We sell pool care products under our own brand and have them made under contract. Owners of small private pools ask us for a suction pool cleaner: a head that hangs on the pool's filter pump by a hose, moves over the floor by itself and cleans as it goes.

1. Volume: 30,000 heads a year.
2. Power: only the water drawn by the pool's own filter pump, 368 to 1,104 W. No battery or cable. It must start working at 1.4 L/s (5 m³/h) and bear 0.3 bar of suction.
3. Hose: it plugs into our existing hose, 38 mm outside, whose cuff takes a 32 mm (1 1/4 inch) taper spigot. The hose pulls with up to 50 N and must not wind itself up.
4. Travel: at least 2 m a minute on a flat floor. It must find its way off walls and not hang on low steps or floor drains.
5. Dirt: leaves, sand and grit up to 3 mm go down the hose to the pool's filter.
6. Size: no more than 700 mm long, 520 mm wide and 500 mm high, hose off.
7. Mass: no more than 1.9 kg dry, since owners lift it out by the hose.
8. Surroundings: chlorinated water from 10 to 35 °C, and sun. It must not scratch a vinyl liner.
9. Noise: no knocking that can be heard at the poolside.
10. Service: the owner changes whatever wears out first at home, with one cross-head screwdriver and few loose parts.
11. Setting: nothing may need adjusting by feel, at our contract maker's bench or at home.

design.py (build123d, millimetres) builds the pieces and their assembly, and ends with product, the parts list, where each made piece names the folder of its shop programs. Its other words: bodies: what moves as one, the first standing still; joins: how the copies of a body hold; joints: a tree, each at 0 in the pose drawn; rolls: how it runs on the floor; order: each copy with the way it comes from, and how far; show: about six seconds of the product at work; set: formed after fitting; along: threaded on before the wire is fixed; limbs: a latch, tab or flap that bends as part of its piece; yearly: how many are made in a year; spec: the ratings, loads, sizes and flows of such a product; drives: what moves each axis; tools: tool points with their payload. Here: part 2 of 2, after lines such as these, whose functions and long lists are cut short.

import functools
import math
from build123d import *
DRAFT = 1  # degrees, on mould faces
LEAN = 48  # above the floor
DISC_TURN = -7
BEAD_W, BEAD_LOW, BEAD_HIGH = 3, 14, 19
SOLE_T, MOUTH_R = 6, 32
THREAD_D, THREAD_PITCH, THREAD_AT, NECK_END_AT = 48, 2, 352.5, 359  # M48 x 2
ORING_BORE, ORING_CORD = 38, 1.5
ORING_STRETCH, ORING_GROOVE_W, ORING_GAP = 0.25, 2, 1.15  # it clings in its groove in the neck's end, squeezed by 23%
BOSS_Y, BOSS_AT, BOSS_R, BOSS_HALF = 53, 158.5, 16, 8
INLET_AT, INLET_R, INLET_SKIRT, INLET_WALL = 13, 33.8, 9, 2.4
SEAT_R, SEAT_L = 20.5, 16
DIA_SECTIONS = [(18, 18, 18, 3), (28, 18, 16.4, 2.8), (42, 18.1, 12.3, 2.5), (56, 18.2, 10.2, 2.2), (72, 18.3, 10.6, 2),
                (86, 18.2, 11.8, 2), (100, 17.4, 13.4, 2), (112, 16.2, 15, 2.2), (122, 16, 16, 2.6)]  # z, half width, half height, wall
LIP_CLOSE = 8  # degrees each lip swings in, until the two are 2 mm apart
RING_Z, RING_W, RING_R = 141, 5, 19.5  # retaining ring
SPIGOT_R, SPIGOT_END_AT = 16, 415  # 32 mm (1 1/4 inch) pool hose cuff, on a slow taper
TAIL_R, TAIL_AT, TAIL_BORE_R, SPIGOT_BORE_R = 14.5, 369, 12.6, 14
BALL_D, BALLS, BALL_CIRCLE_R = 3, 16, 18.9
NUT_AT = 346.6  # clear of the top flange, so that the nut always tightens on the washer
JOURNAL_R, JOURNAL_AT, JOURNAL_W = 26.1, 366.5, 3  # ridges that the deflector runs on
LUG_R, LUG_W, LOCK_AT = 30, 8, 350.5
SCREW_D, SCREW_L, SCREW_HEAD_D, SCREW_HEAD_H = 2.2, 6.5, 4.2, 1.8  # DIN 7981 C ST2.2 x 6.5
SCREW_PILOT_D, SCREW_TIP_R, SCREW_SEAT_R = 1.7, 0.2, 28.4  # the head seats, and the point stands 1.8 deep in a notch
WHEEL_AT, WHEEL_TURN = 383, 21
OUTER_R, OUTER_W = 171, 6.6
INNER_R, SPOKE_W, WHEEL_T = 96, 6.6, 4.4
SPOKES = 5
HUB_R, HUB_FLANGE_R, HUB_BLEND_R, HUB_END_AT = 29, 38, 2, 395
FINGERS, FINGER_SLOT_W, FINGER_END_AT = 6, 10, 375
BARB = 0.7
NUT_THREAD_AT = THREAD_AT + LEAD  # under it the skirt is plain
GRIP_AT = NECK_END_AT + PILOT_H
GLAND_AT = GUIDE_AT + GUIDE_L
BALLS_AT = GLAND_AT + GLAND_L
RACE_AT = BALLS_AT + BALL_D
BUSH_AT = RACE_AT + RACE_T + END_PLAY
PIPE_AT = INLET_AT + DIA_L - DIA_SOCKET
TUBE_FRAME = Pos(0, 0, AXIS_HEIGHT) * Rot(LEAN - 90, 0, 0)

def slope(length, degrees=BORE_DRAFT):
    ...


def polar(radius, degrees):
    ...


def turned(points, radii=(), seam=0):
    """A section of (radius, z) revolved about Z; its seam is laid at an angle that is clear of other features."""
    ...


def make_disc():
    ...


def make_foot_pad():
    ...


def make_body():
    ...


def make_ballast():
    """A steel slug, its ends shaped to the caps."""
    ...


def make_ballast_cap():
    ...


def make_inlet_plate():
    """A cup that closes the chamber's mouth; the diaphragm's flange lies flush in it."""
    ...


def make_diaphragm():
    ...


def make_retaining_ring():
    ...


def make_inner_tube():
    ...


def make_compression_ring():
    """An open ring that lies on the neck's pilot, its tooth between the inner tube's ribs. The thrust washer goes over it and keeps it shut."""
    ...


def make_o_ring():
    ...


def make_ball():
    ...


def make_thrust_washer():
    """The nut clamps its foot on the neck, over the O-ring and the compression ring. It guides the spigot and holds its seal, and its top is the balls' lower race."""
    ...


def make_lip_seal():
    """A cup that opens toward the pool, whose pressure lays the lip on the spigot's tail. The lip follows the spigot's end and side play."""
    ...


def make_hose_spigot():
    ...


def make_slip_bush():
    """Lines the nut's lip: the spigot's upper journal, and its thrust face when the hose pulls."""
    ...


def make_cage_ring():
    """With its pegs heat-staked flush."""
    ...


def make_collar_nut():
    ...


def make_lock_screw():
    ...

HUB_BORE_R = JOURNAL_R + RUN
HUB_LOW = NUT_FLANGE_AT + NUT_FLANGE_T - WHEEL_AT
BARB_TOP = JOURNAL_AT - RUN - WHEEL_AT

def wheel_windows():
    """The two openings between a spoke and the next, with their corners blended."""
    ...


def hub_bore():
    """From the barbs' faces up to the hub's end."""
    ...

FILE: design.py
@functools.cache
def make_deflector():
    top = HUB_END_AT - WHEEL_AT
    with BuildPart() as wheel:
        with BuildSketch():  # rings and spokes
            Circle(OUTER_R + OUTER_W / 2 - 0.2)
            with PolarLocations(0, SPOKES):
                add(wheel_windows(), mode=Mode.SUBTRACT)
        extrude(amount=WHEEL_T / 2, both=True)
        fillet(wheel.edges().group_by(Axis.Z)[0] + wheel.edges().group_by(Axis.Z)[-1], 2)
        Torus(OUTER_R, OUTER_W / 2)  # the rim that meets the wall
        add(turned([(0, HUB_LOW), (HUB_R - slope(-HUB_LOW), HUB_LOW), (HUB_R, 0), (HUB_R - slope(top), top), (0, top)], [0, 0.5, 0, 1]))  # hub
        fillet(wheel.edges().filter_by(GeomType.CIRCLE).filter_by(lambda e: HUB_R - 1 < e.radius < HUB_R and abs(e.arc_center.Z + WHEEL_T / 2) < 0.01), HUB_BLEND_R)
        barb = JOURNAL_R - BARB
        add(turned([(0, HUB_LOW), (HUB_BORE_R + 0.3, HUB_LOW), (barb, BARB_TOP - 1.2), (barb, BARB_TOP), *hub_bore(), (0, top)]), mode=Mode.SUBTRACT)
        with BuildSketch(Plane.XY.offset(HUB_LOW)):  # slots between the snap fingers
            with PolarLocations(HUB_R - 2, FINGERS):
                Rectangle(10, FINGER_SLOT_W)
        extrude(amount=FINGER_END_AT - WHEEL_AT - HUB_LOW, taper=DRAFT, mode=Mode.SUBTRACT)
    return wheel.part


if __name__ == "__main__":
    on_tube = lambda station, turn=0: TUBE_FRAME * Pos(0, 0, station) * Rot(0, 0, turn)
    in_boss = TUBE_FRAME * Pos(0, BOSS_Y, BOSS_AT)
    cage_at = BALLS_AT + BALL_D / 2
    cap, cage, ball, screw = make_ballast_cap(), make_cage_ring(), make_ball(), make_lock_screw()
    assembly = Compound(children=[
        TUBE_FRAME * make_body(),  # Body-1
        Pos(0, 0, 0) * make_foot_pad(),  # Foot pad-1
        Rot(0, 0, DISC_TURN) * make_disc(),  # Disc-1
        in_boss * Rot(0, 90, 0) * make_ballast(),  # Ballast-1
        *[in_boss * Rot(0, way * 90, 0) * Pos(0, 0, BOSS_HALF) * cap for way in (1, -1)],  # Ballast cap
        on_tube(INLET_AT) * make_inlet_plate(),  # Inlet plate-1
        on_tube(INLET_AT) * make_diaphragm(),  # Diaphragm-1
        on_tube(INLET_AT + RING_Z) * make_retaining_ring(),  # Retaining ring-1
        on_tube(PIPE_AT) * make_inner_tube(),  # Inner tube-1
        on_tube(GRIP_AT) * make_compression_ring(),  # Compression ring-1
        on_tube(NECK_END_AT - ORING_GAP / 2) * make_o_ring(),  # O-ring-1
        on_tube(NECK_END_AT) * make_thrust_washer(),  # Thrust washer-1
        on_tube(GLAND_AT) * make_lip_seal(),  # Lip seal-1
        on_tube(TAIL_AT) * make_hose_spigot(),  # Hose spigot-1
        on_tube(BUSH_AT) * make_slip_bush(),  # Slip bush-1
        *[on_tube(cage_at) * Rot(flip, 0, 0) * cage for flip in (0, 180)],  # Cage ring
        *[on_tube(cage_at, k * 360 / BALLS) * Pos(BALL_CIRCLE_R, 0, 0) * ball for k in range(BALLS)],  # Ball
        on_tube(NUT_AT) * make_collar_nut(),  # Collar nut-1
        *[on_tube(LOCK_AT) * Rot(0, way * 90, 0) * Pos(0, 0, SCREW_SEAT_R) * screw for way in (1, -1)],  # Lock screw
        on_tube(WHEEL_AT, WHEEL_TURN) * make_deflector(),  # Deflector-1
    ])


def at(station, y=0):
    """A point on the tube's axis, or y toward the floor from it."""
    return [round(v, 3) for v in (TUBE_FRAME * Pos(0, y, station)).position]


UP_TUBE = [0, *polar(1, LEAN)]
DOWN_TUBE = [-v for v in UP_TUBE]
ALL_BALLS = [f"Ball-{k + 1}" for k in range(BALLS)]
LIP_ROOT, LIP_END, LIP_HALF = DIA_SECTIONS[1][0], DIA_SECTIONS[4][0] + 4, 8
PULSES, PULSE_RATE, STEP = 18, 3, 17


def pulse(k):
    """The lips shut and the head jerks on; then they open, and the disc grips again."""
    turns = {"disc": 5 * k, "swivel": 10 * k, "cage": 5 * k, "deflector": 20 * k}
    return [{"move": {"upper lip": LIP_CLOSE, "lower lip": LIP_CLOSE, "roll": STEP * k, **turns}, "seconds": 0.6 / PULSE_RATE},
            {"move": {"upper lip": 0, "lower lip": 0}, "seconds": 0.4 / PULSE_RATE}]


product = {
    "name": "Suction pool cleaner with pulsing diaphragm",  # the head, without hose, hose weights and skimmer fittings
    "yearly": 30000,
    "pieces": {
        # The collar's thread is listed; pieces and moulds show it plain, at its major diameter
        "Body": {"folder": "body", "material": "PVC", "finish": "#f2f2f2 plastic",
                 "threads": [{"male": True, "d": THREAD_D, "pitch": THREAD_PITCH, "from": [0, 0, THREAD_AT], "to": [0, 0, NECK_END_AT]}]},
        "Foot pad": {"folder": "foot_pad", "material": "TPU", "finish": "#0c3a78 plastic"},
        "Disc": {"folder": "disc", "material": "TPU", "finish": "#1c4676 plastic"},
        "Ballast": {"folder": "ballast", "material": "free-cutting steel 11SMnPb30", "finish": "zinc steel"},
        "Ballast cap": {"folder": "ballast_cap", "material": "PVC", "finish": "#f2f2f2 plastic"},
        "Inlet plate": {"folder": "inlet_plate", "material": "PVC", "finish": "#f2f2f2 plastic"},
        "Diaphragm": {"folder": "diaphragm", "material": "silicone", "finish": "#e0b83c rubber"},
        "Retaining ring": {"folder": "retaining_ring", "material": "acetal (POM)", "finish": "black plastic"},
        "Inner tube": {"folder": "inner_tube", "material": "ABS", "finish": "light grey plastic"},
        "Compression ring": {"folder": "compression_ring", "material": "acetal (POM)", "finish": "black plastic"},
        "O-ring": {"bought": f"ORING {ORING_BORE}x{ORING_CORD}", "material": "rubber EPDM"},
        "Thrust washer": {"folder": "thrust_washer", "material": "acetal (POM)", "finish": "white plastic"},
        "Lip seal": {"folder": "lip_seal", "material": "rubber EPDM", "finish": "black rubber"},
        "Hose spigot": {"folder": "hose_spigot", "material": "PC", "finish": "#0a2f58 plastic"},
        "Slip bush": {"folder": "slip_bush", "material": "acetal (POM)", "finish": "white plastic"},
        "Cage ring": {"folder": "cage_ring", "material": "acetal (POM)", "finish": "white plastic", "set": True},
        "Ball": {"bought": f"acetal precision ball {BALL_D} mm", "material": "acetal (POM)", "finish": "white plastic", "grams": 0.02},
        "Collar nut": {"folder": "collar_nut", "material": "PC", "finish": "#073b78 plastic",  # translucent
                       "threads": [{"male": False, "d": THREAD_D, "pitch": THREAD_PITCH, "from": [0, 0, NUT_THREAD_AT - NUT_AT], "to": [0, 0, NECK_END_AT + 0.4 - NUT_AT]}]},
        "Lock screw": {"bought": f"TAPPING {SCREW_D}x{SCREW_L}", "material": "stainless steel 316", "finish": "stainless steel"},
        "Deflector": {"folder": "deflector", "material": "HDPE", "finish": "#2f3488 plastic"},
    },
    "bodies": {
        "head": ["Body-1"],
        "disc": ["Disc-1"],
        "spigot": ["Hose spigot-1"],
        "cage": ["Cage ring-1", "Cage ring-2", *ALL_BALLS],  # the balls also roll in their pockets
        "deflector": ["Deflector-1"],
    },
    "joins": [
        ["Foot pad-1", "Body-1", "snap"],
        ["Ballast cap-1", "Body-1", "glue"],
        ["Ballast cap-2", "Body-1", "glue"],
        ["Inlet plate-1", "Body-1", "glue"],
        ["Diaphragm-1", "Inlet plate-1", "press"],
        ["Inner tube-1", "Diaphragm-1", "press"],
        ["Retaining ring-1", "Diaphragm-1", "press"],
        ["Compression ring-1", "Inner tube-1", "snap"],
        ["Lip seal-1", "Thrust washer-1", "press"],
        ["Thrust washer-1", "Collar nut-1", "snap"],
        ["Cage ring-2", "Cage ring-1", "stake"],
        ["Deflector-1", "Collar nut-1", "snap"],  # the barbs only keep it on; it turns freely
    ],
    "joints": [
        {"name": "disc", "type": "hinge", "on": "head", "moves": "disc", "at": [0, 0, BEAD_LOW], "axis": [0, 0, 1]},
        {"name": "swivel", "type": "hinge", "on": "head", "moves": "spigot", "at": at(RACE_AT), "axis": UP_TUBE},
        {"name": "cage", "type": "hinge", "on": "head", "moves": "cage", "at": at(BALLS_AT + BALL_D / 2), "axis": UP_TUBE},
        {"name": "deflector", "type": "hinge", "on": "head", "moves": "deflector", "at": at(JOURNAL_AT), "axis": UP_TUBE},
    ],
    # The whole waist flattens and reopens by water pressure
    "limbs": [
        {"name": name, "of": "Diaphragm-1", "box": [[-LIP_HALF, min(side, side * SEAT_R), LIP_ROOT], [LIP_HALF, max(side, side * SEAT_R), LIP_END]],
         "at": [0, side * (DIA_SECTIONS[1][2] - DIA_SECTIONS[1][3] / 2), LIP_ROOT], "axis": [side, 0, 0], "range": [0, LIP_CLOSE]}
        for name, side in (("upper lip", -1), ("lower lip", 1))
    ],
    "order": [
        {"put": ["Body-1"]},
        {"put": ["Ballast cap-2"], "from": [-1, 0, 0], "travel": 40},
        {"put": ["Ballast-1"], "from": [1, 0, 0], "travel": 70},
        {"put": ["Ballast cap-1"], "from": [1, 0, 0], "travel": 40},
        {"put": ["Inlet plate-1"], "from": DOWN_TUBE, "travel": 90},
        {"group": "cartridge", "steps": [
            {"put": ["Diaphragm-1"]},
            {"put": ["Retaining ring-1"], "from": UP_TUBE, "travel": 25},
            {"put": ["Inner tube-1"], "from": UP_TUBE, "travel": 35},
        ]},
        {"put": ["@cartridge"], "from": DOWN_TUBE, "travel": 430},
        {"put": ["O-ring-1"], "from": UP_TUBE, "travel": 15},
        {"put": ["Compression ring-1"], "from": [1, 0, 0], "travel": 40},
        {"group": "bearing", "steps": [
            {"put": ["Cage ring-1"]},
            {"put": ALL_BALLS, "from": UP_TUBE, "travel": 10},
            {"put": ["Cage ring-2"], "from": UP_TUBE, "travel": 10},
        ]},
        {"group": "seat", "steps": [
            {"put": ["Thrust washer-1"]},
            {"put": ["Lip seal-1"], "from": UP_TUBE, "travel": 10},
        ]},
        {"group": "swivel", "steps": [  # built with the nut's mouth up
            {"put": ["Collar nut-1"]},
            {"put": ["Slip bush-1"], "from": DOWN_TUBE, "travel": 45},
            {"put": ["Hose spigot-1"], "from": DOWN_TUBE, "travel": 75},
            {"put": ["@bearing"], "from": DOWN_TUBE, "travel": 40},
            {"put": ["@seat"], "from": DOWN_TUBE, "travel": 35},
        ]},
        {"put": ["@swivel"], "from": UP_TUBE, "travel": 25},  # screwed on by hand for the last three turns
        {"put": ["Lock screw-1"], "from": [1, 0, 0], "travel": 15},
        {"put": ["Lock screw-2"], "from": [-1, 0, 0], "travel": 15},
        {"put": ["Foot pad-1"], "from": [0, 0, -1], "travel": 30},  # to change the diaphragm, swivel and compression ring come off, the foot peels off, and the cartridge drops out
        {"put": ["Disc-1"], "from": [0, 0, -1], "travel": 30},  # its bead is stretched over the foot's flange like a tyre
        {"put": ["Deflector-1"], "from": UP_TUBE, "travel": 70},
    ],
    # No motor, board or cable: the pool's filter pump (368 to 1104 W) draws water through the head, and the diaphragm's pulses move it.
    "drives": [],
    "tools": [{"on": "Foot pad-1", "at": [0, 0, 0], "payload_kg": 0}],  # the mouth; debris leaves through the hose
    "rolls": {"along": [0, 1, 0], "wheels": []},  # it has no wheels, and slides on sole and disc toward its lean
    "show": [step for k in range(1, PULSES + 1) for step in pulse(k)],  # disc, swivel and deflector turn only as floor, hose and wall push them
    "spec": {
        "size": [None, None, 470],
        "grams": 1690,
        "flows": [{"of": "water", "bar": 0.3, "in": [0, 0, SOLE_T / 2], "out": at(SPIGOT_END_AT - 3), "bore": 15}],  # suction, not pressure
        "loads": [{"on": "Hose spigot-1", "newtons": 50, "way": UP_TUBE, "at": at(SPIGOT_END_AT - 10)}],
    },
}
